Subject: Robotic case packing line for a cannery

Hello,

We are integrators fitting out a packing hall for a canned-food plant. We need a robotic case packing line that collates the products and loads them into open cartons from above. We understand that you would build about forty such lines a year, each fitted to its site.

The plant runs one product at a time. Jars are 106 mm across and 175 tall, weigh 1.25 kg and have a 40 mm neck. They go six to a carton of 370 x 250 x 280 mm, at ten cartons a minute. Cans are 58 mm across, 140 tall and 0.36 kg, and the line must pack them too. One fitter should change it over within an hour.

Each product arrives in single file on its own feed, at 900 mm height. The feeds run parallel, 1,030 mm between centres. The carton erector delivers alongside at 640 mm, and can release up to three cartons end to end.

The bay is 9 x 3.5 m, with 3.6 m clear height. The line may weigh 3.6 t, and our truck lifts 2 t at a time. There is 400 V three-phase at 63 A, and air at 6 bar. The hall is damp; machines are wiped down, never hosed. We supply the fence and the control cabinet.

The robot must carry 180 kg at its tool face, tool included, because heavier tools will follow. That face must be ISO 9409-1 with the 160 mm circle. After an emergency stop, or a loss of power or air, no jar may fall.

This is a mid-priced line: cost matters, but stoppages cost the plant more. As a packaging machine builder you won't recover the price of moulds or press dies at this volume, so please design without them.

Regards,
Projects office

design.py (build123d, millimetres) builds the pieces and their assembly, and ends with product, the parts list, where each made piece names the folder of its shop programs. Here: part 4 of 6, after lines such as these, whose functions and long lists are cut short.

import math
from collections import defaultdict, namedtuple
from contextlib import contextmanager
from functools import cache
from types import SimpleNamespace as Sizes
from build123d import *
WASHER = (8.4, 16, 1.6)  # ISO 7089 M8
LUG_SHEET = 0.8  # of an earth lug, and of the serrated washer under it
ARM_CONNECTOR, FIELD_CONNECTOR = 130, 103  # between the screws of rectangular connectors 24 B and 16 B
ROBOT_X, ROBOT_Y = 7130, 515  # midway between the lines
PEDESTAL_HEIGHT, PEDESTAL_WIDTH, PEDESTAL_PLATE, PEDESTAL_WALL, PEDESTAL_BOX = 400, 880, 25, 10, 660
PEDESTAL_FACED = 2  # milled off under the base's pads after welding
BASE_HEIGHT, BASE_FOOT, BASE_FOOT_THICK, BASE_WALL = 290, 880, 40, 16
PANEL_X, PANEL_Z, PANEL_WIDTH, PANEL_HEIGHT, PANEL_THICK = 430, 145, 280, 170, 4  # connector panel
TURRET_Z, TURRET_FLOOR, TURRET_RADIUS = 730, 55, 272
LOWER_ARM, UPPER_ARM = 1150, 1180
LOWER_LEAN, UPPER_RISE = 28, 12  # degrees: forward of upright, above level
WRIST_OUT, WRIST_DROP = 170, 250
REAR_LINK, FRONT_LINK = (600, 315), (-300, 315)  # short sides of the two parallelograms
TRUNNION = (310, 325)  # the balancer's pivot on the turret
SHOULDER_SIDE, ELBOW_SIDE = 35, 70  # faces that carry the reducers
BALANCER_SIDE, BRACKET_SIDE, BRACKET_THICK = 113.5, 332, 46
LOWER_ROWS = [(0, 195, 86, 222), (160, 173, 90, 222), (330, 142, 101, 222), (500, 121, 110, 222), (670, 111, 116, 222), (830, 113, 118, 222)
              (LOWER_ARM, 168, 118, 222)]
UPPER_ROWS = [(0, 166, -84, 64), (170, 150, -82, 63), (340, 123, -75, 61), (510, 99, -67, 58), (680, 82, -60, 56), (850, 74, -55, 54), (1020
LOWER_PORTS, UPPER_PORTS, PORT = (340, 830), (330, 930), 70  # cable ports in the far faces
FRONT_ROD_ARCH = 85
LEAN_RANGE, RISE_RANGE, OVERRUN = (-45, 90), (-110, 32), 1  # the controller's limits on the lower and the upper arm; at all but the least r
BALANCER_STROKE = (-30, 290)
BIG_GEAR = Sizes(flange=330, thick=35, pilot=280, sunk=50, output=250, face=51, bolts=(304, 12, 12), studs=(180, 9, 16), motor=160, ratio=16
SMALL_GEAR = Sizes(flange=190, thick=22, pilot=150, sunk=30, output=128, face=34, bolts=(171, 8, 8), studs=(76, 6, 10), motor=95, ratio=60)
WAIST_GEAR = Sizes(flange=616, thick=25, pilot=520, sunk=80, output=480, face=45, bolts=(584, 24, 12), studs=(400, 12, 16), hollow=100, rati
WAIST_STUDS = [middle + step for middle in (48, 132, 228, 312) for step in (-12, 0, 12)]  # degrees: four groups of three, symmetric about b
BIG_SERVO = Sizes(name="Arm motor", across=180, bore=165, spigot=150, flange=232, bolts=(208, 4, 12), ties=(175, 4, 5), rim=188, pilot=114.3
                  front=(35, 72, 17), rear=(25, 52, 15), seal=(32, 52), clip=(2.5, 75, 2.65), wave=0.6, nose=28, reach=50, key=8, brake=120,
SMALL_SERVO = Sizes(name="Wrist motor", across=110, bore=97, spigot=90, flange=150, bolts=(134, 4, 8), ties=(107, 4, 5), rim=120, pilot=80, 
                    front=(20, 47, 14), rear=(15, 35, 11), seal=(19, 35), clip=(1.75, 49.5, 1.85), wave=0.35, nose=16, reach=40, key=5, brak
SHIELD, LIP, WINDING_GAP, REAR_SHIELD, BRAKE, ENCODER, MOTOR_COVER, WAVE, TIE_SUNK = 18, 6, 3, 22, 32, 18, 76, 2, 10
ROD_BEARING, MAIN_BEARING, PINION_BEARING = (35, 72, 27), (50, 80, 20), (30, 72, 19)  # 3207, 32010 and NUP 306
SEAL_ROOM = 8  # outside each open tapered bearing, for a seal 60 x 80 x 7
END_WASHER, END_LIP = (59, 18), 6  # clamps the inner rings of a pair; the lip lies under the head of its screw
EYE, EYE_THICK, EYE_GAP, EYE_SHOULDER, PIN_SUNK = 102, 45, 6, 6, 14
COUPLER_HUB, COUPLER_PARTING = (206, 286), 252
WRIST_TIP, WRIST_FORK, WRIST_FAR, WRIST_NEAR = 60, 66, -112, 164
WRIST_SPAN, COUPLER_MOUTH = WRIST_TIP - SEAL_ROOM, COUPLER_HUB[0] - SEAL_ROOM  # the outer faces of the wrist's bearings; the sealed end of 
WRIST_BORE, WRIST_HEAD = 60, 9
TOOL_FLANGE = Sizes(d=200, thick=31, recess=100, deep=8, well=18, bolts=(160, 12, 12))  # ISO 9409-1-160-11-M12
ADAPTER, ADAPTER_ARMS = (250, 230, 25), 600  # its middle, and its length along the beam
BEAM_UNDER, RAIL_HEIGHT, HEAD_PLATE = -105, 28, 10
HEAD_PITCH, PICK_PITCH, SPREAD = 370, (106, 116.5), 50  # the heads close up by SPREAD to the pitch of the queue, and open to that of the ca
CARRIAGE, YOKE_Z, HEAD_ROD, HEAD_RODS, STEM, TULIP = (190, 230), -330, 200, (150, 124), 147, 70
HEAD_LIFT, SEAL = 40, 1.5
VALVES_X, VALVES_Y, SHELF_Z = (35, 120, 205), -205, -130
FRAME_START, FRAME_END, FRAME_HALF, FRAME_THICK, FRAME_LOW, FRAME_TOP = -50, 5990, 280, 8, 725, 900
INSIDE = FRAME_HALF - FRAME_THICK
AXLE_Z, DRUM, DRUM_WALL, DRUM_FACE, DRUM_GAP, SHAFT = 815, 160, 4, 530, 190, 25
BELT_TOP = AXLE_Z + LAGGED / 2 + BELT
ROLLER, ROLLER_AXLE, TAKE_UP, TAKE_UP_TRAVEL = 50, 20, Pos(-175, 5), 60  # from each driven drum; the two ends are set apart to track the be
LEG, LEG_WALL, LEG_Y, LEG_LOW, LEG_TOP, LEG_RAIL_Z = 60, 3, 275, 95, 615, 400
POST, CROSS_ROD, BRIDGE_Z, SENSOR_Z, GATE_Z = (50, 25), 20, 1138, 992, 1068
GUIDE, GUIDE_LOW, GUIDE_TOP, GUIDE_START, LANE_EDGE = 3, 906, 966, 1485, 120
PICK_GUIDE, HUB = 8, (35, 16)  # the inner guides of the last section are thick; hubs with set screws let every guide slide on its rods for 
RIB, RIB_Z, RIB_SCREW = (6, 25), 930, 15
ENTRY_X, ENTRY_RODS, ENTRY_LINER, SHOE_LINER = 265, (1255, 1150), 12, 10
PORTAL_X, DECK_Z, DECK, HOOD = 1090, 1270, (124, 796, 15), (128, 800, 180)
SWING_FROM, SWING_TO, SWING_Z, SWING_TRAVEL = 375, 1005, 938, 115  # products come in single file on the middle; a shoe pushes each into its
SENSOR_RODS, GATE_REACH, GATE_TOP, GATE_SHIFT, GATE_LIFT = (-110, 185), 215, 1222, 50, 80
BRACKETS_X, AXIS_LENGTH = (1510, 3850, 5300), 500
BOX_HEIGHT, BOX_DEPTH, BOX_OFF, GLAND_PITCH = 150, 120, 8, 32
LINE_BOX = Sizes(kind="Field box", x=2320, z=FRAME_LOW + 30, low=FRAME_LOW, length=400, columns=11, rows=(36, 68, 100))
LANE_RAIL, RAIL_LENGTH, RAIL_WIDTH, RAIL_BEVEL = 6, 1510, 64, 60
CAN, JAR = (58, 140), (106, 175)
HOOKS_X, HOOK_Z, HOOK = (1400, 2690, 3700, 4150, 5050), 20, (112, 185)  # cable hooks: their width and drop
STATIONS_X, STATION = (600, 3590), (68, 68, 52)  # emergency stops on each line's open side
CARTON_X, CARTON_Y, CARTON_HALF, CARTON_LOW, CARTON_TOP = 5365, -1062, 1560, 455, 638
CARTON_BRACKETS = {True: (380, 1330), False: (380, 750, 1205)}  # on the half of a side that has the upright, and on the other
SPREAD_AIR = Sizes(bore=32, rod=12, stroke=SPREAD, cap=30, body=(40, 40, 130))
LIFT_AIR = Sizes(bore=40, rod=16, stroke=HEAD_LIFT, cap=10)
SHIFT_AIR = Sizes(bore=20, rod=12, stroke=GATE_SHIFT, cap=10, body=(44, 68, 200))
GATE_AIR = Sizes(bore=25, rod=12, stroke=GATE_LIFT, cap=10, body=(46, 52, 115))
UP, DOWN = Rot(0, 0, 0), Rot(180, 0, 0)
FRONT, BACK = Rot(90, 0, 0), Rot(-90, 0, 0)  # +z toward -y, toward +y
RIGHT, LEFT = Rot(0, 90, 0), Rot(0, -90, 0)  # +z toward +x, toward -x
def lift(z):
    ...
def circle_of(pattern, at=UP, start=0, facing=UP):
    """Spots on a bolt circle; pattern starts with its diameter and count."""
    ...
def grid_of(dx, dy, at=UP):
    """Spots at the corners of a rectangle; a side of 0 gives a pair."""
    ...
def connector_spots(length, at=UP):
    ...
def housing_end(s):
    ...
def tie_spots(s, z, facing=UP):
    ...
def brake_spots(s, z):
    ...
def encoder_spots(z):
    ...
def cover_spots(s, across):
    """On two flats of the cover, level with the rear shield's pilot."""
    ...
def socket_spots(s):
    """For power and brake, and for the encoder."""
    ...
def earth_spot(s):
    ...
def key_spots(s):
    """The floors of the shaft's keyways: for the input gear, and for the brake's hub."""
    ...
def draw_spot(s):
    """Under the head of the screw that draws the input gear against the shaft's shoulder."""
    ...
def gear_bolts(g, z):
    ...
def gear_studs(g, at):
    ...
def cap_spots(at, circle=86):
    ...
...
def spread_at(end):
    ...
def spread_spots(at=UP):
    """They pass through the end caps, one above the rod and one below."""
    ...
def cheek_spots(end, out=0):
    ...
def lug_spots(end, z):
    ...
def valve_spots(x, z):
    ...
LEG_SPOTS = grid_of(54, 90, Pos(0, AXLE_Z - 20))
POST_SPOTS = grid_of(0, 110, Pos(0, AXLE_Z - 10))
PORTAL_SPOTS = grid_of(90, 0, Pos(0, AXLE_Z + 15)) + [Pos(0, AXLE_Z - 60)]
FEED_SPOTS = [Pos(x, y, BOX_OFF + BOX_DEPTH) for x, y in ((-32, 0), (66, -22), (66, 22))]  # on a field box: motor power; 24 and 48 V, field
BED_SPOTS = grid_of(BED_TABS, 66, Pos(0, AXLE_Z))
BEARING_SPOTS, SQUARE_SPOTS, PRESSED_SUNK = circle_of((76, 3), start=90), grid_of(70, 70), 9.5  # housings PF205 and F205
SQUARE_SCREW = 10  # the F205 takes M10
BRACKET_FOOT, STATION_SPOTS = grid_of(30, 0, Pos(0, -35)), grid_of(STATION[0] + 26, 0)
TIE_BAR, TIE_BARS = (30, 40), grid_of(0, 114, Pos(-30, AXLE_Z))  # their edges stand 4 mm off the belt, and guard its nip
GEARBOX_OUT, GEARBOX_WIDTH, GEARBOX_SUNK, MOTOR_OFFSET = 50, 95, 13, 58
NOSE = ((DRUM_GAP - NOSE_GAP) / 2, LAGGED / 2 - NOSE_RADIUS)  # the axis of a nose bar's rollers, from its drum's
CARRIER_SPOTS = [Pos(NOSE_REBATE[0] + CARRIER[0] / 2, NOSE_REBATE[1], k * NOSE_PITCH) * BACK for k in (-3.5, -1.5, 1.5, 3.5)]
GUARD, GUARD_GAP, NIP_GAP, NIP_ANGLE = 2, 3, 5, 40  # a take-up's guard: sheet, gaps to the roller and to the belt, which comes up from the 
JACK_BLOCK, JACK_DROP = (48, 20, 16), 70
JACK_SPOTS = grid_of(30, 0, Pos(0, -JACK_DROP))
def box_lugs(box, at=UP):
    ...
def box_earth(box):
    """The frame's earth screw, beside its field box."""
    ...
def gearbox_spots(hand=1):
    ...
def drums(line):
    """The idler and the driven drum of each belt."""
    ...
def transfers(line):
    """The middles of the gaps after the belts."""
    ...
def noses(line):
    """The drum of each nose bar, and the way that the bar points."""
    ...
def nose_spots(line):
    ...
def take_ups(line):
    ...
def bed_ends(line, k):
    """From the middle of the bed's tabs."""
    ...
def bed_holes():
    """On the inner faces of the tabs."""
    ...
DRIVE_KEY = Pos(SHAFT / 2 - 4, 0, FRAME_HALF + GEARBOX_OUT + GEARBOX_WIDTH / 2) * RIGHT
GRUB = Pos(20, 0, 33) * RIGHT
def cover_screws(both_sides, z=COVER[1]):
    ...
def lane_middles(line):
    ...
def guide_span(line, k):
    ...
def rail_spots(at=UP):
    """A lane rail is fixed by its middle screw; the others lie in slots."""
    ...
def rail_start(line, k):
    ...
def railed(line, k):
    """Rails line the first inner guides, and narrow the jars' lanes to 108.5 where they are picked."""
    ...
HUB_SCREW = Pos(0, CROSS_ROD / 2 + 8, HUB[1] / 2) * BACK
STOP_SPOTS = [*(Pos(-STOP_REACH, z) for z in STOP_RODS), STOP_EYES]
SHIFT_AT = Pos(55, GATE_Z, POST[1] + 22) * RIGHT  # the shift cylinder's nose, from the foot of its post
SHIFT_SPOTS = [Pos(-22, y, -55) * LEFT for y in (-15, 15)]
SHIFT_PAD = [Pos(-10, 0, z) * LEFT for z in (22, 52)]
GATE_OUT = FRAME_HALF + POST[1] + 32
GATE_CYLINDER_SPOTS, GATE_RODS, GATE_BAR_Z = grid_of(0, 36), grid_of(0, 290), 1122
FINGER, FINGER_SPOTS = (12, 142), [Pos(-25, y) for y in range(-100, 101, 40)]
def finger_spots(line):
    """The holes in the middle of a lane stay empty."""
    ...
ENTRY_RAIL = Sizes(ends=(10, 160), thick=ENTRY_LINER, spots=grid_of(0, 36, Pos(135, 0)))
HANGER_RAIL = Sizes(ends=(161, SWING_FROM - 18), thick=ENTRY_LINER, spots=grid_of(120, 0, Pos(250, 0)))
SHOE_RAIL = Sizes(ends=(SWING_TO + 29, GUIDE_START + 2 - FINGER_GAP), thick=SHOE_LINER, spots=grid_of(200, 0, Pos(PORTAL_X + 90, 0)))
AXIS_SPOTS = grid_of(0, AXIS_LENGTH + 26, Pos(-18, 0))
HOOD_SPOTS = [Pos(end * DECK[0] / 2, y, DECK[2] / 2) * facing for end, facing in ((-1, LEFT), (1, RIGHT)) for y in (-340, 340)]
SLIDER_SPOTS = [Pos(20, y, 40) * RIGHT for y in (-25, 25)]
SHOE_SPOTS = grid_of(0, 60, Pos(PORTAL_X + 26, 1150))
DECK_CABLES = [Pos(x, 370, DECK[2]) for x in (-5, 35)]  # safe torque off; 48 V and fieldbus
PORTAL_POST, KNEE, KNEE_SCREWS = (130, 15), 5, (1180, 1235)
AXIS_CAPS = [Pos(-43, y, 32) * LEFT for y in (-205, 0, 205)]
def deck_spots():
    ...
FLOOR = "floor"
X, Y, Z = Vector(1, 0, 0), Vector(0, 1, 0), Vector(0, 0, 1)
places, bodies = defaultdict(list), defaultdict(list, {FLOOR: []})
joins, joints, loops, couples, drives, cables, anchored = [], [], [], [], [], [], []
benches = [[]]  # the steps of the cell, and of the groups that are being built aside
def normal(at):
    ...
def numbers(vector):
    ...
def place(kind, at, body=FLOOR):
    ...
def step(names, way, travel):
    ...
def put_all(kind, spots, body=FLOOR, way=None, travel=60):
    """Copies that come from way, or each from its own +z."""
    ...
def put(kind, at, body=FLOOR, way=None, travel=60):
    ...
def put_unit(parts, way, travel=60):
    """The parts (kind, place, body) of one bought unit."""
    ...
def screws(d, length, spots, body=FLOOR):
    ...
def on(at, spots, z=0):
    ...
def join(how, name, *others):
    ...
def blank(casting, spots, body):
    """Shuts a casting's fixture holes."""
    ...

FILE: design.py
def earthed(d, length, at, body=FLOOR):
    put(f"Lock washer M{d}", at, body, travel=10)
    put(f"Earth lug M{d}", at * lift(LUG_SHEET), body, travel=15)
    screws(d, length, [at * lift(2 * LUG_SHEET)], body)


def fit_clamp(kind, bore, at, body):
    put(kind, at, body)
    screws(6, bore + 30, clamp_spots(bore, at * lift(bore + 18)), body)


def grease(spots, body):
    put_all("Grease plug", [spot * lift(-1) for spot in spots], body, travel=14)


def close_arm(casting, at, rows, bolts, ports, body):
    """Grommets in an arm's cable ports, and plugs in both its faces."""

    def faces(x):
        (x0, _, *first), (x1, _, *second) = next(pair for pair in zip(rows, rows[1:]) if pair[1][0] >= x)
        return [a + (b - a) * (x - x0) / (x1 - x0) for a, b in zip(first, second)]

    join("press", casting, *put_all("Port grommet", [at * Pos(x, 0, faces(x)[0] - 2.5) * DOWN for x in ports], body, travel=20))
    blank(casting, [at * Pos(x, y, faces(x)[0]) * DOWN for x, y in bolts] + [at * Pos(x, y, min(faces(x)[1], step_face(x))) for x, y in bolts], body)


@contextmanager
def aside(name, way, travel):
    benches.append([])
    yield
    steps = benches.pop()
    benches[-1].append({"group": name, "steps": steps})
    step(["@" + name], way, travel)


def joint(kind, name, carrier, at, **more):
    """The body has the joint's name; the axis is the z of at."""
    joints.append({"name": name, "type": kind, "on": carrier, "moves": name, "at": numbers(at.position), "axis": numbers(normal(at)), **more})


def pinned(a, b, at, **more):
    loops.append({"between": [a, b], "at": numbers(at.position), "axis": numbers(normal(at)), **more})


def drive(name, by, rated, peak, speed, brake=False):
    drives.append({"joint": name, "by": by, "rated": rated, "peak": peak, "speed": speed, "brake": brake})


def air_drive(name, by, c, count=1):
    force = round(count * 0.6 * math.pi * c.bore**2 / 4)  # at 6 bar
    drive(name, by, force, force, 300)


def bearing(kind, at, inner, outer, way, travel=40):
    return put_unit([(f"{kind} inner ring", at, inner), (f"{kind} outer ring", at, outer)], way, travel)


def waist_pinion():
    """Its bearing is pressed on and clipped on the bench; the outer ring later slides into the turret, where it floats."""
    with aside("waist pinion", -Z, 60):
        pinion = put("Waist reducer input gear", TURRET * WAIST_MOTOR, "waist rotor")
        inner, _ = bearing("Pinion bearing", TURRET * PINION_SEAT, "waist rotor", "waist", -Z, 90)
        clip = put("Pinion circlip", TURRET * PINION_SEAT * lift(PINION_BEARING[2]), "waist rotor", travel=70)
    join("press", pinion, inner)
    join("snap", clip, pinion)
    return pinion


def servo(s, at, body, rotor, gear):
    """Builds a motor aside, with its reducer's input gear, and puts it on the body that carries it; gives its stator, its rotor and that gear."""
    name, axis, end = s.name, normal(at), housing_end(s)
    joint("hinge", rotor, body, at)
    with aside(f"{rotor} motor", axis, s.gear + 10):
        housing = put(f"{name} housing", at, body)
        stator = put(f"{name} stator", at, body, travel=end)
        with aside(f"{rotor} shield", -axis, 60):
            shield = put(f"{name} front shield", at, body)
            front = bearing(f"{name} front bearing", at * lift(SHIELD + LIP - s.front[2]), rotor, body, axis)
            join("snap", put(f"{name} circlip", at * lift(SHIELD + LIP), body, travel=20), shield)
        screws(s.ties[2], 20, on(at, tie_spots(s, TIE_SUNK, DOWN)), body)
        with aside(f"{rotor} set", axis, end + s.reach + 10):  # pressed home while a tube in the seal's seat backs the front bearing's inner ring
            shaft = put(f"{name} shaft", at, rotor)
            magnets = put(f"{name} rotor", at, rotor, travel=end + 60)
            rear = bearing(f"{name} rear bearing", at * lift(end - LIP), rotor, body, axis, 80)
        put(f"{name} key", at * key_spots(s)[1], rotor, travel=10)
        put(f"{name} wave washer", at * lift(end - LIP + s.rear[2]), body, travel=80)
        put(f"{name} rear shield", at, body, travel=80)
        earthed(4, 10, at * earth_spot(s), body)
        screws(s.ties[2], 20, on(at, tie_spots(s, end + 11.5 - s.ties[2])), body)
        _, disc = put_unit([(f"{name} brake", at, body), (f"{name} brake disc", at, rotor)], axis)
        screws(5, 35, on(at, brake_spots(s, end + REAR_SHIELD + BRAKE - 6)), body)
        back = at * lift(end + REAR_SHIELD + BRAKE)
        _, code = put_unit([("Encoder", back, body), ("Encoder disc", back, rotor)], axis, 20)
        screws(3, 8, on(back, encoder_spots(3)), body)
        with aside(f"{rotor} cover", axis, MOTOR_COVER):
            put(f"{name} cover", at, body)
            for spot, socket, nut in zip(on(at, socket_spots(s)), ("Socket", "Encoder socket"), ("Lock nut", "Small lock nut")):
                put(socket, spot, body, travel=10)
                put(nut, spot * DOWN * lift(4), body, travel=30)
        screws(4, 12, on(at, cover_spots(s, s.spigot + 12)), body)
        seal = put(f"{name} seal", at, body, -axis, s.reach + 5)
        put(f"{name} key", at * key_spots(s)[0], rotor, travel=10)
        pinion = waist_pinion() if gear == "Waist reducer" else put(f"{gear} input gear", at, rotor, -axis)
        screws(*s.draw, [at * draw_spot(s)], rotor)
    screws(s.bolts[2], 35 if s is BIG_SERVO else 30, circle_of(s.bolts, at * lift(SHIELD), 45), body)
    join("glue", stator, housing)
    join("press", shaft, magnets, front[0], rear[0])
    join("glue", shaft, code, disc)  # retaining compound
    join("press", seal, shield)
    return stator, magnets, pinion


def reducer(kind, at, case_body, output_body, output=None):
    return put_unit([(f"{kind} case", at, case_body), (f"{kind} output", output or at, output_body)], normal(at), 100)


def geared(name, g, unit, motor, rated, peak, speed):
    couples.append({"follows": f"{name} rotor", "drive": name, "ratio": g.ratio, "between": [motor[2], unit[1]], "unit": True})
    drive(name, list(motor[:2]), rated, peak, speed, True)


def seal_hub(casting, seat, body):
    """Outside the tapered bearing that stands on seat, flush with the hub."""
    join("press", put("Pivot seal", seat * lift(MAIN_BEARING[2] + SEAL_ROOM - 3), body, travel=15), casting)


def eye_bearing(at, carrier, link):
    """A link's bearing, while the link is still on the bench; at lies on the carrier's face."""
    bearing("Pivot bearing", at * lift(EYE_GAP + EYE_SHOULDER), carrier, link, normal(at))


def pivot(at, carrier, link):
    top = EYE_GAP + EYE_SHOULDER + ROD_BEARING[2]
    put("Pivot pin", at, carrier)
    screws(12, 70, [at * lift(top - 7)], carrier)
    put("Pivot cap", cap := at * lift(EYE_GAP + EYE_THICK), link, travel=20)
    screws(5, 12, cap_spots(cap * lift(3.5)), link)

def link_eye(at, carrier, link):
    put("Pivot spacer", at, carrier, travel=20)
    eye_bearing(at, carrier, link)
    pivot(at, carrier, link)


ROBOT = Pos(ROBOT_X, ROBOT_Y)
BASE = ROBOT * lift(PEDESTAL_HEIGHT)
TURRET = ROBOT * lift(TURRET_Z)
LOWER = TURRET * SHOULDER * Rot(0, 0, 90 + LOWER_LEAN)
ELBOW = Pos((LOWER * Pos(LOWER_ARM, 0)).position) * FRONT
UPPER = ELBOW * Rot(0, 0, 180 - UPPER_RISE)
WRIST = Pos((UPPER * Pos(UPPER_ARM, 0)).position) * FRONT
WRIST_MOTOR = WRIST * WRIST_GEAR * lift(-SMALL_GEAR.motor) * DOWN * Rot(0, 0, 90)
TOOL = Pos((WRIST * Pos(-WRIST_OUT, -WRIST_DROP)).position)
BALANCER_PIVOT = TURRET * FRONT * Pos(*TRUNNION, BALANCER_SIDE)
BALANCER_EYE = LOWER * Pos(*LUG, BALANCER_SIDE)
BALANCER_AXES = Plane(BALANCER_PIVOT.position, x_dir=BALANCER_PIVOT.position - BALANCER_EYE.position, z_dir=-Y)
BALANCER = Location(BALANCER_AXES)
PANEL_FACE = BASE * PANEL * lift(PANEL_THICK)


def build_base():
    low = put("Floor plate", ROBOT)
    anchored.append(low)
    inset = PEDESTAL_BOX / 2 - PEDESTAL_WALL
    walls = [put("Pedestal wall", ROBOT * Rot(0, 0, a) * Pos(PEDESTAL_WALL / 2, -inset, (PEDESTAL_HEIGHT + PEDESTAL_FACED) / 2) * FRONT, way=Z, travel=20) for a in (0, 90, 180, 270)]
    top = put("Pedestal top", BASE * lift(PEDESTAL_FACED - PEDESTAL_PLATE))
    join("weld", low, *walls)
    join("weld", top, *walls)
    join("press", top, *put_all("Dowel 16x50", on(BASE, BASE_DOWELS, -20)))
    fit_clamp("Base clamp", WAIST_BORE, BASE * BASE_CLAMP, FLOOR)
    base = put("Base", BASE, travel=100)
    screws(20, 60, on(BASE, FOOT_SPOTS, BASE_FOOT_THICK - 2))
    earthed(6, 12, BASE * BASE_EARTH)
    blank(base, [BASE * Pos(x, y, BASE_FOOT_THICK) for x, y in BASE_BOLTS], FLOOR)
    with aside("panel", X, 60):
        put("Connector panel", BASE * PANEL)
        for kind, spot in (("Arm power connector", PANEL_POWER), ("Signal socket", PANEL_SIGNAL), ("Bus socket", PANEL_BUS), ("Air coupling", PANEL_AIR), ("Cell holder", PANEL_CELL)):
            put(kind, PANEL_FACE * spot)
        screws(4, 8, connector_spots(ARM_CONNECTOR, PANEL_FACE * PANEL_POWER * lift(4)))
        board = BASE * PANEL * BOARD_AT * DOWN
        put_all("Board pillar", on(board, BOARD_SPOTS), travel=10)
        put("Encoder board", board * lift(12))
        screws(3, 8, on(board, BOARD_SPOTS, 13.6))
    screws(6, 16, on(PANEL_FACE, PANEL_SPOTS))


def build_waist():
    gear, g = BASE * lift(BASE_HEIGHT), WAIST_GEAR
    joint("hinge", "waist", FLOOR, TURRET, range=[-180, 180])
    unit = reducer("Waist reducer", gear, FLOOR, "waist")
    screws(12, 45, on(gear, gear_bolts(g, g.thick)))
    with aside("turret", Z, 170):
        turret = put("Turret", TURRET, "waist")
        put("Waist O-ring", TURRET * WAIST_GROOVE.spot * lift(-WAIST_GROOVE.depth / 2), "waist", travel=20)
        join("press", turret, *put_all("Dowel 10x30", on(TURRET * FRONT, BRACKET_DOWELS, -15), "waist"))
        put_all("Buffer", on(TURRET, HORN_FACES), "waist", travel=20)
    screws(16, 70, on(TURRET, FLOOR_STUDS), "waist")
    screws(16, 150, on(TURRET, BOSS_STUDS), "waist")
    geared("waist", g, unit, servo(BIG_SERVO, TURRET * WAIST_MOTOR, "waist", "waist rotor", "Waist reducer"), 4000, 10000, 120)
    grease(on(TURRET, WAIST_PLUGS + SHOULDER_PLUGS), "waist")
    fit_clamp("Cable clamp", ARM_BORE, TURRET * CABLE_CLAMP, "waist")
    put("Waist clamp", TURRET * lift(TURRET_FLOOR), "waist")
    screws(6, 30, on(TURRET, WAIST_CLAMP_SPOTS, TURRET_FLOOR + 20), "waist")


def arm_joint(name, gear, output, carrier_of_case):
    g = BIG_GEAR
    motor = gear * lift(-g.motor) * DOWN
    unit = reducer("Arm reducer", gear, carrier_of_case, "shoulder", output)
    screws(12, 45, on(gear, gear_bolts(g, g.thick - 13)), carrier_of_case)
    # The ratings are the reducer's. Shut and uncooled, the motor's air gap of 120 x 120 bears 16 kPa, or 43 N m: 43 x 160 x 0.8 = 5500 N m at the joint without a pause.
    geared(name, g, unit, servo(BIG_SERVO, motor, carrier_of_case, f"{name} rotor", "Arm reducer"), 4900, 12000, 110)


def build_arms():
    # The upper arm rises by UPPER_RISE - shoulder - elbow. The controller keeps that within RISE_RANGE, so that the falling arm stays clear of the wrist's motor.
    # A buffer on the wrist stops the rising arm 13 degrees short of the front rod's dead point.
    back, ahead = (lean - LOWER_LEAN for lean in LEAN_RANGE)
    least, opened = UPPER_RISE - RISE_RANGE[1], -25
    joint("hinge", "shoulder", "waist", LOWER, range=[back, ahead], after={"elbow": least - back, "flange": -90})
    joint("hinge", "elbow", "shoulder", UPPER, range=[opened, 105], after={"shoulder": least - opened, "flange": -90})
    head = LOWER * Pos(LOWER_ARM, 0)
    arm_joint("shoulder", TURRET * SHOULDER_GEAR, LOWER * lift(SHOULDER_SIDE), "waist")
    join("press", put("Trunnion bush", TURRET * FRONT * Pos(*TRUNNION, FAR_TRUNNION), "waist"), "Turret-1")
    eye = Pos(BALANCER_EYE.position - BALANCER_PIVOT.position) * BALANCER
    put_unit([("Balancer", BALANCER, "balancer"), ("Balancer rod", eye, "balancer rod")], -Y, 200)
    with aside("lower arm", -Y, 60):
        close_arm(put("Lower arm", LOWER, "shoulder"), LOWER, LOWER_ROWS, LOWER_BOLTS, LOWER_PORTS, "shoulder")
        fit_clamp("Cable clamp", ARM_BORE, LOWER * LOWER_CLAMP, "shoulder")
    screws(16, 50, gear_studs(BIG_GEAR, LOWER * lift(SHOULDER_OUTPUT + HUB_WEB - 2)), "shoulder")
    put("Shoulder cover", LOWER * lift(DISH_FLOOR), "shoulder")
    screws(5, 12, on(LOWER, COVER_SPOTS, DISH_FLOOR + 3.5), "shoulder")
    with aside("upper arm", Y, 60):
        close_arm(casting := put("Upper arm", UPPER, "elbow"), UPPER, UPPER_ROWS, UPPER_BOLTS, UPPER_PORTS, "elbow")
        grease(on(UPPER, ELBOW_PLUGS + TIP_PLUGS), "elbow")
        fit_clamp("Cable clamp", ARM_BORE, UPPER * UPPER_CLAMP, "elbow")
        arm_joint("elbow", UPPER * ELBOW_GEAR, head * ELBOW_GEAR, "elbow")
        put("Wrist sleeve", UPPER * Pos(UPPER_ARM, 0, MAIN_BEARING[2] - WRIST_SPAN), "wrist", travel=110)
        for end in (UP, DOWN):
            seat = UPPER * Pos(UPPER_ARM, 0) * end * lift(WRIST_SPAN - MAIN_BEARING[2])
            bearing("Main bearing", seat, "wrist", "elbow", normal(seat))
            seal_hub(casting, seat, "elbow")
    screws(16, 50, gear_studs(BIG_GEAR, head * lift(ELBOW_OUTPUT + HUB_WEB - 2)), "shoulder")
    put("Elbow axle", head, "shoulder")
    screws(8, 25, on(head, AXLE_SPOTS, AXLE_FLANGE[1]), "shoulder")


def build_wrist():
    g, gear, motor = SMALL_GEAR, WRIST * WRIST_GEAR, WRIST_MOTOR
    joint("hinge", "wrist", "elbow", WRIST)
    joint("hinge", "flange", "wrist", TOOL, range=[-360, 360])
    with aside("wrist", -X, 200):
        blank(put("Wrist", WRIST, "wrist"), [WRIST * Pos(x, y, WRIST_NEAR - 4) for x, y in WRIST_BOLTS], "wrist")
        grease(on(WRIST, WRIST_PLUGS), "wrist")
        put("Buffer", WRIST * WRIST_STOP, "wrist", travel=20)
        fit_clamp("Tool clamp", TOOL_BORE, WRIST * WRIST_CLAMP, "wrist")
        unit = reducer("Wrist reducer", gear, "wrist", "flange")
        screws(8, 30, on(gear, gear_bolts(g, g.thick - 9)), "wrist")
        geared("flange", g, unit, servo(SMALL_SERVO, motor, "wrist", "flange rotor", "Wrist reducer"), 400, 1000, 300)
        put("Tool flange", TOOL * DOWN, "flange")
        screws(10, 25, gear_studs(g, TOOL * DOWN * lift(-TOOL_FLANGE.well)), "flange")
    put("Wrist shaft", WRIST, "wrist", travel=290)
    screws(5, 16, on(WRIST, head_spots(WRIST_NEAR + WRIST_HEAD - 5.5)), "wrist")
    put("Far wrist spacer", WRIST * lift(-WRIST_SPAN) * DOWN, "wrist", travel=70)
    put("End washer", far := WRIST * lift(WRIST_FAR) * DOWN, "wrist")
    screws(12, 30, [far * lift(END_LIP)], "wrist")


def build_links():
    joint("hinge", "coupler", "shoulder", ELBOW)
    with aside("coupler", -Y, 100):
        blank(casting := put("Coupler", ELBOW, "coupler"), [ELBOW * Pos(x, y, COUPLER_PARTING + 11) for x, y in COUPLER_BOLTS], "coupler")
        grease(on(ELBOW, COUPLER_PLUGS), "coupler")
        put("Coupler sleeve", ELBOW * lift(COUPLER_HUB[0] + MAIN_BEARING[2]), "shoulder", travel=70)
        capped, sealed = ELBOW * lift(COUPLER_HUB[1] - MAIN_BEARING[2]), ELBOW * lift(COUPLER_HUB[0] + MAIN_BEARING[2]) * DOWN
        for seat in (capped, sealed):
            bearing("Main bearing", seat, "shoulder", "coupler", normal(seat))
        seal_hub(casting, sealed, "coupler")
    end = ELBOW * lift(COUPLER_HUB[1])
    put("End washer", end, "shoulder")
    screws(12, 30, [end * lift(END_LIP)], "shoulder")
    put("Coupler cap", end, "coupler")
    screws(5, 25, cap_spots(end * lift(17.5), 96), "coupler")

    # The balancer's eye is pinned to the lower arm's lug; the bracket takes its near trunnion.
    joint("hinge", "balancer", "waist", BALANCER)
    joint("slide", "balancer rod", "balancer", BALANCER * LEFT, range=list(BALANCER_STROKE))
    link_eye(Location(Plane((LOWER * LUG_PIN).position, x_dir=BALANCER_AXES.x_dir, z_dir=Y)), "shoulder", "balancer rod")
    pinned("shoulder", "balancer rod", BALANCER_EYE)

    bracket = TURRET * FRONT
    with aside("bracket", -Y, 60):
        casting = put("Link bracket", bracket, "waist")
        join("press", put("Trunnion bush", bracket * Pos(*TRUNNION, NEAR_TRUNNION) * DOWN, "waist"), casting)
        blank(casting, [bracket * Pos(x, y, BRACKET_FACE - 7) for x, y in BRACKET_BOLTS], "waist")
    screws(16, 55, on(bracket, BRACKET_SPOTS, BRACKET_FACE - 17), "waist")

    for name, rod, length, first, second in (("rear rod", bracket * Pos(*REAR_PIVOT, REAR_ROD_SIDE) * Rot(0, 0, 90 + LOWER_LEAN), LOWER_ARM, "waist", "coupler"),
                                             ("front rod", ELBOW * Pos(*FRONT_LINK, FRONT_ROD_SIDE) * Rot(0, 0, 180 - UPPER_RISE), UPPER_ARM, "coupler", "wrist")):
        joint("hinge", name, first, rod)
        pinned(name, second, rod * Pos(length, 0))
        casting = put(name.capitalize(), rod, name, Plane(rod).y_dir * -1, 200)
        blank(casting, [rod * Pos(x, y, EYE_THICK - 3) for x, y in rod_bolts(length, FRONT_ROD_ARCH if second == "wrist" else 0)], name)
        for eye, carrier in zip(rod_eyes(length), (first, second)):
            link_eye(rod * eye * lift(-EYE_GAP), carrier, name)


def build_head(k):
    head, body, slide = TOOL * Pos(k * HEAD_PITCH, 0), f"spread {2 + k}" if k else "flange", f"head {2 + k}"
    rail, top = TOOL * rail_at(k), head * lift(CARRIAGE_TOP)
    under = top * lift(-HEAD_PLATE)
    if k:
        joint("slide", body, "flange", TOOL * spread_at(k), range=[-SPREAD, 0])
        put_unit([("Guide rail", rail, "flange"), ("Guide block", rail * Pos(k * SPREAD / 2, 0), body)], -Z)
        screws(6, 20, on(rail, RAIL_SPOTS, 8), "flange")
        at = TOOL * spread_at(k)
        air_drive(body, put_unit([("Spread cylinder", at, "flange"), ("Spread rod", at, body)], -Y), SPREAD_AIR)
        screws(5, 50, spread_spots(at), "flange")
    else:
        put("Fixed block", rail, body)
        screws(6, 25, grid_of(50, 0, rail * lift(RAIL_HEIGHT - 14)), body)
    joint("slide", slide, body, head * DOWN, range=[-HEAD_LIFT, 0])
    with aside(f"{slide} carriage", -Z, 120):
        put("Carriage plate", top, body)
        if k:
            put("Spread lug", top * Pos(k * SPREAD_LUG, SPREAD_Y), body)
            screws(5, 20, on(top, lug_spots(k, -HEAD_PLATE)), body)
        air_drive(slide, put_unit([("Lift cylinder", under, body), ("Lift slide", under, slide)], -Z), LIFT_AIR)
        screws(6, 20, on(top, LIFT_SPOTS), body)
        for end in (-1, 1):
            put("Carriage cheek", top * Rot(0, 0, 90 * end) * FRONT * lift(CARRIAGE[0] / 2), body)
            screws(5, 16, on(top, cheek_spots(end, 6)), body)
    screws(6, 20, on(under * DOWN, BLOCK_SPOTS), body)
    if k:
        screws(6, 30, [TOOL * spread_at(k) * lift(HEAD_PITCH + SPREAD_LUG + 8 - SPREAD_X)], body)
    yoke = head * lift(YOKE_Z)
    plate = yoke * lift(-HEAD_PLATE - HEAD_ROD)
    with aside(f"{slide} yoke", -Z, 40):
        put("Yoke plate", yoke, slide)
        put_all("Head rod", on(plate, ROD_SPOTS), slide, -Z)
        screws(6, 20, on(yoke, ROD_SPOTS), slide)
    screws(6, 20, on(yoke * DOWN, YOKE_SPOTS, HEAD_PLATE), slide)
    put("Picker plate", plate, slide, -Z)
    screws(6, 20, on(plate * DOWN, ROD_SPOTS, HEAD_PLATE), slide)
    put_all("Bonded seal", on(plate, PICK_SPOTS), slide, travel=10)
    put_all("Air fitting", on(plate, PICK_SPOTS, SEAL), slide, travel=26)
    put_all("Bonded seal", on(plate, PICK_SPOTS, -HEAD_PLATE - SEAL), slide, -Z, 20)
    put_all("Picker stem", on(plate, PICK_SPOTS, -HEAD_PLATE - SEAL), slide, -Z)
    put_all("Bonded seal", on(plate, PICK_SPOTS, -HEAD_PLATE - PICKER), slide, -Z, 10)
    put("Manifold", plate, slide, travel=12)
    tulips = put_all("Gripping head", on(plate, PICK_SPOTS, -HEAD_PLATE - PICKER), slide, -Z, 20)
    for tulip, spot in zip(tulips, on(plate, PICK_SPOTS, -HEAD_PLATE - PICKER - 25 - JAR[1])):
        join("clamp", tulip, put("Picked jar", spot, slide, -Z))


def build_gripper():
    with aside("adapter", -Z, 40):
        adapter = put("Adapter", TOOL, "flange")
        join("press", adapter, put("Pilot", TOOL, "flange"), put("Dowel 12x30", TOOL * Pos(TOOL_FLANGE.bolts[0] / 2, 0, -16), "flange"))
    screws(12, 30, tool_spots(TOOL * lift(12.5 - ADAPTER[2]) * DOWN), "flange")
    fit_clamp("Tool clamp", TOOL_BORE, TOOL * ADAPTER_CLAMP, "flange")
    with aside("valves", -Y, 60):
        put("Valve shelf", TOOL, "flange")
        put_all("Valve block", [TOOL * Pos(x, VALVES_Y, SHELF_Z) for x in VALVES_X], "flange")
        screws(5, 12, [TOOL * s for x in VALVES_X for s in valve_spots(x, SHELF_Z - 3)], "flange")
        put_all("Pressure switch", on(TOOL, SWITCHES), "flange", travel=12)
        put_all("Small lock nut", [TOOL * s * DOWN * lift(3) for s in SWITCHES], "flange", travel=10)
    screws(6, 12, on(TOOL, SHELF_SPOTS, 3), "flange")
    with aside("gripper", -Z, 200):
        join("press", put("Beam", TOOL, "flange"), *put_all("Dowel 10x30", on(TOOL, BEAM_DOWELS, -ADAPTER[2] - 18), "flange"))
        for k in (0, -1, 1):
            build_head(k)
    screws(8, 40, on(TOOL, BEAM_SPOTS), "flange")


def sides(origin, x=0, out=0):
    """The outer faces of both side frames at x: y up, z outward; the far one is turned about."""
    return [origin * Pos(x, 0) * Rot(0, 0, a) * FRONT * lift(FRAME_HALF + out) for a in (0, 180)]


def plates(origin, x, out, thick):
    """Places for a flat piece, the same way round on both sides, out from the side frames."""
    return [origin * Pos(x, 0) * FRONT * lift(z) for z in (FRAME_HALF + out, -FRAME_HALF - out - thick)]


def both(origin, spots, out=0):
    """Spots (x, height) on the outer faces of both sides."""
    return [side * Pos(0, s.position.Y) for s in spots for side in sides(origin, s.position.X, out)]


def put_plates(kind, spots, body=FLOOR, travel=30):
    return [put(kind, at, body, way, travel) for at, way in zip(spots, (-Y, Y))]


def fit_foot(at):
    with aside(f"foot {len(places['Foot']) + 1}", -Z, 60):
        anchored.append(put("Foot", at))
        put("Nut M16", at * lift(LEG_LOW - 12 - 14.8), travel=70)


def build_legs(origin, x, tag):
    """One welded leg frame, on its feet."""
    with aside(f"{tag} legs {x}", -Z, 20):
        rail = put("Leg rail", origin * Pos(x, LEG_Y - LEG / 2, LEG_RAIL_Z) * FRONT)
        for side, y in zip(sides(origin, x), (-LEG_Y, LEG_Y)):
            leg = put("Leg", origin * Pos(x, y, LEG_LOW), way=normal(side))
            join("weld", leg, rail, put("Foot plate", origin * Pos(x, y, LEG_LOW), way=-Z), put("Leg bracket", side, way=Z))
            fit_foot(origin * Pos(x, y))


def fit_bearings(origin, x, z, body, square=False):
    for side in sides(origin, x):
        at = side * Pos(0, z)
        insert = at * Rot(0, 0, 90) * lift(0 if square else -PRESSED_SUNK)
        put_unit([("Square bearing" if square else "Flange bearing", at, FLOOR), ("Square bearing insert" if square else "Bearing insert", insert, body)], normal(at), 160)
        screws(SQUARE_SCREW, 25, on(at, SQUARE_SPOTS, 15)) if square else screws(8, 12, on(at, BEARING_SPOTS, 4))
        put("Grub screw", insert * GRUB * lift(0.5), body, travel=10)


def fit_gearmotor(origin, x, z, body, kind="Gearmotor", hand=1):
    axle = origin * Pos(x, 0, z) * FRONT
    at = axle * lift(FRAME_HALF + GEARBOX_OUT)
    put("Shaft key", axle * DRIVE_KEY, body, travel=10)
    put_all("Gearbox spacer", on(axle, gearbox_spots(hand), FRAME_HALF))
    unit = put_unit([(kind, at, FLOOR), ("Gearmotor shaft", at, body)], -Y, 110)
    screws(8, 140, on(at, gearbox_spots(hand), GEARBOX_WIDTH - GEARBOX_SUNK))
    drive(body, unit, 80, 130, 280)


def box_of(origin, x, z):
    return sides(origin, x)[1] * Pos(0, z)


def earth_of(origin, box):
    x, z, _ = box_earth(box).position
    return box_of(origin, x, z)


def fit_hooks(origin, stations, low):
    hooks = [box_of(origin, x, low + HOOK_Z) for x in stations]
    put_all("Cable hook", hooks)
    screws(6, 10, [hook * lift(2) for hook in hooks])


def fit_box(origin, box):
    put(box.kind, at := box_of(origin, box.x, box.z))
    screws(6, 16, box_lugs(box, at * lift(BOX_OFF)))
    earthed(6, 10, earth_of(origin, box))
    for kind, spot in zip(("Field power connector", "Signal socket", "Air coupling"), FEED_SPOTS):
        put(kind, at * spot, travel=10)
    screws(4, 12, connector_spots(FIELD_CONNECTOR, at * FEED_SPOTS[0] * lift(4)))


def fit_stations(spots):
    put_all("Stop station", spots)
    screws(6, 12, [s for at in spots for s in on(at, STATION_SPOTS, 5)])
    put_all("Stop button", [at * lift(STATION[2]) for at in spots], travel=32)


def fit_jacks(origin, line):
    """A jack screw under each end of a take-up's axle lifts it; a screw through the frame's slot then clamps it."""
    inside = both(origin, take_ups(line), -FRAME_THICK)
    put_all("Jack block", inside, way=-Z)
    screws(6, 20, both(origin, [at * s for at in take_ups(line) for s in JACK_SPOTS]))
    put_all("Jack screw", [at * Pos(0, -ROLLER_AXLE / 2 - 100, -JACK_BLOCK[2] / 2) * FRONT for at in inside], travel=102)
    put_all("Washer M8", both(origin, take_ups(line)), travel=10)
    screws(8, 25, both(origin, take_ups(line), WASHER[2]))


def fit_drum(axle, kind, body):
    """Gives its lagging."""
    joint("hinge", body, FLOOR, axle * DOWN)
    with aside(body, -Y, 620):
        shaft = put(kind, axle, body)
        discs = [put("Drum disc", axle * lift(end * (DRUM_FACE / 2 - 12)), body, Y * -end, 200) for end in (-1, 1)]
        shell = put("Drum shell", axle * lift(-DRUM_FACE / 2), body, travel=DRUM_FACE + 190)
        lagging = put("Drum lagging", axle, body, travel=DRUM_FACE + 190)
    for disc in discs:
        join("weld", disc, shaft, shell)
    join("glue", lagging, shell)
    return lagging


def fit_nose(at, body):
    """Gives the body and the copy of its rollers."""
    joint("hinge", body, FLOOR, Pos((at * Pos(*NOSE)).position) * BACK)
    with aside(body, Z, 60):
        put("Nose bar", at)
        _, rollers = put_unit([("Nose roller carrier", at, FLOOR), ("Nose roller", at, body)], Z, 20)
        screws(4, 12, on(at, CARRIER_SPOTS, 5))
    return body, rollers


def fit_guard(roller, name):
    with aside(name, -Z, 140):
        trough = put("Nip guard", roller)
        join("weld", trough, *[put("Nip guard end", roller * lift(end * (INSIDE - GUARD / 2)), way=Y * -end, travel=10) for end in (-1, 1)])


def build_frame(line):
    origin, tag = Pos(0, line.y), line.name
    wheels, faces = [], []
    for x in line.legs:
        build_legs(origin, x, tag)
    kinds = ["First side frame", "Second side frame", f"Third {tag} side frame", f"Last {tag} side frame"]
    with aside(f"{tag} frame", Z, 200):
        for kind in kinds:
            put(kind, origin * FRONT * lift(-INSIDE))
        for k, pair in enumerate(drums(line)):
            for x, body, shaft in zip(pair, (f"{tag} idler {k + 1}", f"{tag} belt {k + 1}"), ("Idler shaft", "Drive shaft")):
                wheels.append((x, body))
                faces.append(fit_drum(origin * Pos(x, 0, AXLE_Z) * FRONT, shaft, body))
        for k, x in enumerate(line.beds):
            start, end = bed_ends(line, k)
            with aside(f"{tag} bed {x}", Z, 160):
                join("press", put(f"Slider bed {end - start}", origin * Pos(x, 0)), *put_all("Clinch nut", on(origin * Pos(x, 0), bed_holes()), travel=10))
        put_all("Tie bar", on(origin * FRONT, TIE_BARS), travel=20)
        nose_rollers = {x: fit_nose(origin * Pos(x, 0, AXLE_Z) * Rot(0, 0, 90 - 90 * way) * FRONT, f"{tag} nose {k + 1}") for k, (x, way) in enumerate(noses(line))}
        for k, pair in enumerate(drums(line)):
            take_up, idler, driven = (f"{tag} {name} {k + 1}" for name in ("take-up", "idler", "belt"))
            roller = origin * FRONT * take_ups(line)[k]
            joint("hinge", take_up, FLOOR, roller * DOWN)
            _, tube = put_unit([("Take-up axle", roller, FLOOR), ("Take-up roller", roller, take_up)], -Z, 120)
            fit_guard(roller, f"{take_up} guard")
            belt = place(f"Belt {pair[1] - pair[0]}", origin * Pos(pair[0], 0, AXLE_Z) * FRONT)
            benches[-1].append({"put": [belt], "in_place": "wound"})  # threaded round the drums and hot-spliced there
            couples.append({"follows": idler, "drive": driven, "between": faces[2 * k : 2 * k + 2], "belt": belt})
            couples.append({"follows": take_up, "drive": driven, "between": [tube, faces[2 * k + 1]], "belt": belt, "crossed": True})
            for body, rollers in (nose_rollers[x] for x in pair if x in nose_rollers):
                couples.append({"follows": body, "drive": driven, "between": [rollers, faces[2 * k + 1]], "belt": belt})
        for kind in kinds:
            put(kind, origin * FRONT * lift(FRAME_HALF), travel=160)
        screws(6, 16, both(origin, [Pos(x, 0) * s for x in line.beds for s in BED_SPOTS]))
        screws(8, 25, both(origin, TIE_BARS))
        screws(6, 25, both(origin, nose_spots(line)))
        fit_jacks(origin, line)
    screws(8, 16, both(origin, [Pos(x, 0) * s for x in line.legs for s in LEG_SPOTS], FRAME_THICK))
    for x, body in wheels:
        fit_bearings(origin, x, AXLE_Z, body)
    put("Nose plate", nose := origin * Pos(TIE_BARS[0].position.X, 0, FRAME_TOP - 8))
    screws(4, 12, grid_of(0, 400, nose * lift(3.8)))
    *gaps, end = [origin * Pos(x, 0, FRAME_TOP) for x in transfers(line)]
    put_all("Nip cover", covers := [gap * Rot(0, 0, a) for gap in gaps for a in (0, 180)])
    put("End cover", end)
    screws(4, 12, [s for cover in covers for s in on(cover, cover_screws(False))] + on(end, cover_screws(True)))
    fit_stations([sides(origin, x)[line.open_side] * Pos(0, AXLE_Z) for x in STATIONS_X])
    fit_box(origin, LINE_BOX)
    fit_hooks(origin, HOOKS_X, FRAME_LOW)
    return wheels[1::2]


def fit_posts(origin, x, kind):
    put_all(kind, sides(origin, x))
    screws(8, 35, both(origin, on(Pos(x, 0), POST_SPOTS), POST[1]))


def across(origin, x, z, y):
    """On a cross rod: z runs toward the near side from y."""
    return origin * Pos(x, y, z) * FRONT


def fit_hubs(kind, plate, spots):
    join("weld", plate, *put_all(kind, spots, travel=10))
    return [spot * HUB_SCREW for spot in spots]


def fit_guide(line, k, section, y):
    """A guide with its hubs, rib and rail, threaded on the section's rods."""
    outer, (x0, x1) = abs(y) == LANE_EDGE, guide_span(line, k)
    thick = PICK_GUIDE if k == 2 and not outer else GUIDE
    rail = railed(line, k) and outer == (k == 2)
    at = across(Pos(0, line.y), 0, 0, y + LANE_RAIL / 2 * (rail and not outer))
    with aside(f"{line.name} guide {k + 1} {y}", -Y, 450):
        strip = put(f"{section} lane guide" if thick == GUIDE else f"{section} lane divider", at)
        grubs = fit_hubs("Guide hub", strip, [at * Pos(x, BRIDGE_Z, thick / 2) for x in line.bridges if x0 < x < x1])
        if outer:
            join("weld", strip, put(f"{section} guide rib", at * Pos(0, RIB_Z) * (DOWN if y > 0 else UP) * lift(GUIDE / 2)))
        if rail:
            put("Lane rail", start := at * rail_start(line, k) * (DOWN if y == -LANE_EDGE else UP) * lift(GUIDE / 2))
            screws(3, 6, rail_spots(start * lift(LANE_RAIL - 3)))
    put_all("Grub screw", grubs, travel=10)

def build_lanes(line):
    origin, tag, lanes = Pos(0, line.y), line.name, lane_middles(line)
    kinds = ("Bridge post", "Sensor post", "Gate post", "Sensor post", "Bridge post", "Gate post", "Sensor post")
    for x, kind in zip(line.bridges, kinds):
        fit_posts(origin, x, kind)
    lane, counter = 2 * LANE_EDGE // line.lanes, line.bridges[5]
    for k, section in enumerate(("First", f"Second {tag}", f"Last {tag}")):
        x0, x1 = guide_span(line, k)
        with aside(f"{tag} lanes {k + 1}", Z, 300):
            rods = put_all("Cross rod", [across(origin, x, BRIDGE_Z, FRAME_HALF - 0.25) for x in line.bridges if x0 < x < x1])
            for y in range(LANE_EDGE, -LANE_EDGE - 1, -lane):
                fit_guide(line, k, section, y)
                if x0 < counter < x1 and y > -LANE_EDGE:  # these eyes count each batch through the second gate
                    join("clamp", put("Bridge eye", across(origin, counter, BRIDGE_Z, y - lane / 2), travel=400), rods[0])
    screws(8, 35, both(origin, [Pos(x, BRIDGE_Z) for x in line.bridges], POST[1] - 8.5))
    put_all("Guide bracket", both(origin, [Pos(x, FRAME_TOP) for x in BRACKETS_X]))
    screws(6, 12, both(origin, [Pos(x, FRAME_TOP) * s for x in BRACKETS_X for s in BRACKET_FOOT], 6))
    screws(6, 20, [s for x in BRACKETS_X for s in grid_of(0, 2 * (LANE_EDGE + RIB_SCREW) + GUIDE, origin * Pos(x, 0, RIB_Z + RIB[0] / 2 + 14))])
    for end, count in line.queues:
        belt = f"Belt {next(b - a for a, b in drums(line) if a < end < b)}"
        for y in lanes:
            for name in put_all(line.product, [origin * Pos(end - line.pitch * k, y, BELT_TOP) for k in range(count)], travel=20):
                join("rests", name, f"{belt}-{len(places[belt])}")
    for x in line.bridges[1:4:2]:
        fit_frame(origin, x, "Sensor frame", [(Pos(dx, BRIDGE_Z), lanes) for dx in SENSOR_RODS])
    x, (low, middle, high) = line.bridges[-1], STOP_SPOTS
    put("Thin rod", across(origin, x, 0, FRAME_HALF + POST[1]) * low, travel=450)  # through the guides
    fit_frame(origin, x, "Stop frame", [(middle, []), (high, lanes)])  # its eyes tell the robot that each row stands at the stop
    screws(6, 20, both(origin, [Pos(x, 0) * low], POST[1] + 8))


def fit_frame(origin, x, kind, rods):
    out = FRAME_HALF + POST[1]
    with aside(f"{kind} {x} {origin.position.Y}", Z, 220):
        for rod, lanes in rods:
            at = origin * Pos(x, 0) * FRONT * rod
            name = put("Thin rod", at * lift(-out))
            for y in lanes:
                join("clamp", put("Photo-eye", at * lift(-y), travel=out + y + 12), name)
        put_plates(kind, plates(origin, x, POST[1], 8))
        screws(6, 20, both(origin, [Pos(x, 0) * rod for rod, _ in rods], POST[1] + 8))
    put_all("Clamp block", both(origin, [Pos(x, SENSOR_Z)], POST[1] + 8))
    screws(6, 40, both(origin, grid_of(0, 30, Pos(x, SENSOR_Z)), POST[1] + 21.5))


def build_gate(origin, x, name, fingers):
    shift, top = f"{name} shift", origin * Pos(x + GATE_REACH, 0, GATE_TOP)
    joint("slide", shift, FLOOR, top * RIGHT, range=[0, GATE_SHIFT])
    joint("slide", name, shift, top * DOWN, range=[-GATE_LIFT, 0])
    for turn, way in ((UP, -Y), (DOWN, Y)):
        at = origin * Pos(x, 0, GATE_Z) * turn * Pos(0, 0, -GATE_Z) * FRONT * lift(FRAME_HALF) * SHIFT_AT
        unit = put_unit([("Shift cylinder", at, FLOOR), ("Shift rod", at, shift)], way)
        screws(6, 65, on(at, SHIFT_SPOTS))
    air_drive(shift, unit, SHIFT_AIR, 2)
    with aside(name, Z, 200):
        beam = put("Gate beam", top, shift)
        join("weld", beam, *[put("Gate arm", at, shift, -Z) for at in plates(origin, x, GATE_OUT - FRAME_HALF, 10)])
        join("press", beam, *put_all("Gate bush", on(top, GATE_RODS, 12), shift))
        nose = top * lift(12) * DOWN
        air_drive(name, put_unit([("Gate cylinder", nose, shift), ("Gate piston rod", nose, name)], Z, 130), GATE_AIR)
        screws(6, 25, on(top * DOWN, GATE_CYLINDER_SPOTS), shift)
        bar = origin * Pos(x + GATE_REACH, 0, GATE_BAR_Z)
        put_all("Gate rod", on(bar, GATE_RODS), name, -Z, 200)
        with aside(f"{name} bar", -Z, 60):
            put("Gate bar", bar, name)
            put_all("Gate finger", on(bar, fingers, -15 - FINGER[1]), name, -Z)
            screws(6, 25, on(bar, fingers), name)
        screws(8, 20, on(bar * DOWN, GATE_RODS, 6.5), name)
        screws(6, 20, [bar * DOWN * lift(8.5)], name)
    screws(6, 25, both(origin, [Pos(x + 55 + s.position.Z, GATE_Z) for s in SHIFT_PAD], GATE_OUT - FRAME_HALF + 10), shift)


def build_divider(line):
    origin, tag = Pos(0, line.y), line.name
    carriage, deck = f"{tag} divider", origin * Pos(PORTAL_X, 0, DECK_Z)

    def knuckled(kind, x, y, body):
        plate = put(kind, across(origin, 0, 0, y), body)
        knuckles[x, y] = put("Knuckle", origin * Pos(x, y, SWING_Z), body)
        join("weld", plate, knuckles[x, y])
        return plate

    def lined(kind, liner, y, body):
        put(kind, inside := across(origin, 0, SWING_Z, y) * (UP if y > 0 else DOWN) * lift(4), body)
        screws(5, 12, on(inside, liner.spots, 4.5), body)

    # The belt runs faster than the infeed and so parts the products; the eye counts them, and the divider moves while the infeed waits between two counts
    fit_posts(origin, ENTRY_X, "Entry post")
    knuckles, throat = {}, line.throat
    with aside(f"{tag} entry", Z, 420):
        rods = put_all("Cross rod", [across(origin, ENTRY_X, z, FRAME_HALF - 0.25) for z in ENTRY_RODS])
        join("clamp", put("Bridge eye", across(origin, ENTRY_X, ENTRY_RODS[1], 0), travel=300), rods[1])
        for side, y in zip(sides(origin, ENTRY_X, throat + 4 - FRAME_HALF), (-throat, throat)):
            with aside(f"{tag} hanger {y}", normal(side), 260):
                grubs = fit_hubs("Hanger hub", knuckled("Entry hanger", SWING_FROM, y, FLOOR), [side * Pos(0, z) for z in ENTRY_RODS])
                lined("Entry rail", ENTRY_RAIL, y, FLOOR)
                lined("Hanger liner", HANGER_RAIL, y, FLOOR)
            put_all("Grub screw", grubs, travel=10)
    screws(8, 35, both(origin, [Pos(ENTRY_X, z) for z in ENTRY_RODS], POST[1] - 8.5))

    put_all("Portal post", sides(origin, PORTAL_X))
    screws(8, 25, both(origin, on(Pos(PORTAL_X, 0), PORTAL_SPOTS), 15))
    joint("slide", carriage, FLOOR, deck * BACK, range=[-SWING_TRAVEL, SWING_TRAVEL])
    top = deck * lift(DECK[2])
    with aside(f"{tag} deck", Z, 400):
        join("press", put("Portal deck", deck), *put_all("Deck grommet", on(deck, DECK_CABLES)))
        put(f"{tag.capitalize()} divider plate", origin * Pos(PORTAL_X + 20, 0) * Rot(0, 0, 90) * FRONT, carriage, -Z, 100)
        drive(carriage, put_unit([("Linear axis", top, FLOOR), ("Axis slider", top, carriage)], Z), 150, 400, 600)
        screws(6, 20, on(top, AXIS_SPOTS, 10))
        put_all("Axis cap", on(top, AXIS_CAPS), travel=10)
        screws(6, 20, on(top, SLIDER_SPOTS, 12), carriage)
        for y in (throat, -throat):
            with aside(f"{tag} shoe {y}", Y * (y / throat), 30):
                knuckled("Divider shoe", SWING_TO, y, carriage)
                lined("Shoe liner", SHOE_RAIL, y, carriage)
        screws(6, 20, both(origin, SHOE_SPOTS, throat + 4 - FRAME_HALF), carriage)
    screws(6, 20, on(deck, deck_spots(), -6.5))
    with aside(f"{tag} hood", Z, 200):
        hood = put("Hood", deck)
        join("weld", hood, *put_all("Hood end", [deck * Rot(0, 0, a) * FRONT * lift(HOOD[1] / 2) for a in (0, 180)]))
    screws(5, 12, on(deck, HOOD_SPOTS, 2))
    for end, facing in ((-1, LEFT), (1, RIGHT)):
        edge = origin * Pos(PORTAL_X + end * (PORTAL_POST[0] + KNEE) / 2, 0)
        put_all("Portal knee", [edge * Rot(0, 0, a) * FRONT * Pos(FRAME_HALF, 0) for a in (90, 270)], way=X * end, travel=20)
        screws(5, 16, [s * facing * lift(KNEE / 2) for z in KNEE_SCREWS for s in grid_of(0, 2 * FRAME_HALF + PORTAL_POST[1], edge * lift(z))])
    for y, turn in ((throat, UP), (-throat, DOWN)):
        guide, hinge = f"{tag} {'left' if y > 0 else 'right'} guide", origin * Pos(SWING_FROM, y, SWING_Z)
        joint("hinge", guide, FLOOR, hinge)
        pinned(guide, carriage, hinge * Pos(SWING_TO - SWING_FROM, 0), type="slot", along=[1, 0, 0])
        with aside(guide, Y * (-y / throat), 40):
            join("weld", put("Swing guide", hinge * turn, guide), put("Guide sleeve", hinge * turn, guide, Y * (y / throat), 30))
        for x, body in ((SWING_FROM, FLOOR), (SWING_TO, carriage)):
            join("press", put("Dowel 6x60", origin * Pos(x, y, SWING_Z - 30), body), knuckles[x, y])


def build_line(line):
    origin = Pos(0, line.y)
    with aside(f"{line.name} line", Y if line.y else -Y, 1000):
        driven = build_frame(line)
        build_lanes(line)
        for k, x in enumerate(line.bridges[2::3]):
            build_gate(origin, x, f"{line.name} gate {k + 1}", finger_spots(line))
        for x, body in driven:
            fit_gearmotor(origin, x, AXLE_Z, body)
        build_divider(line)


CONVEYOR = Pos(CARTON_X, CARTON_Y)
EYES_X, EYES_Y = CARTON_BRACKETS[True][0], 210
HALVES = [CONVEYOR, CONVEYOR * Rot(0, 0, 180)]  # the conveyor is the same when turned about
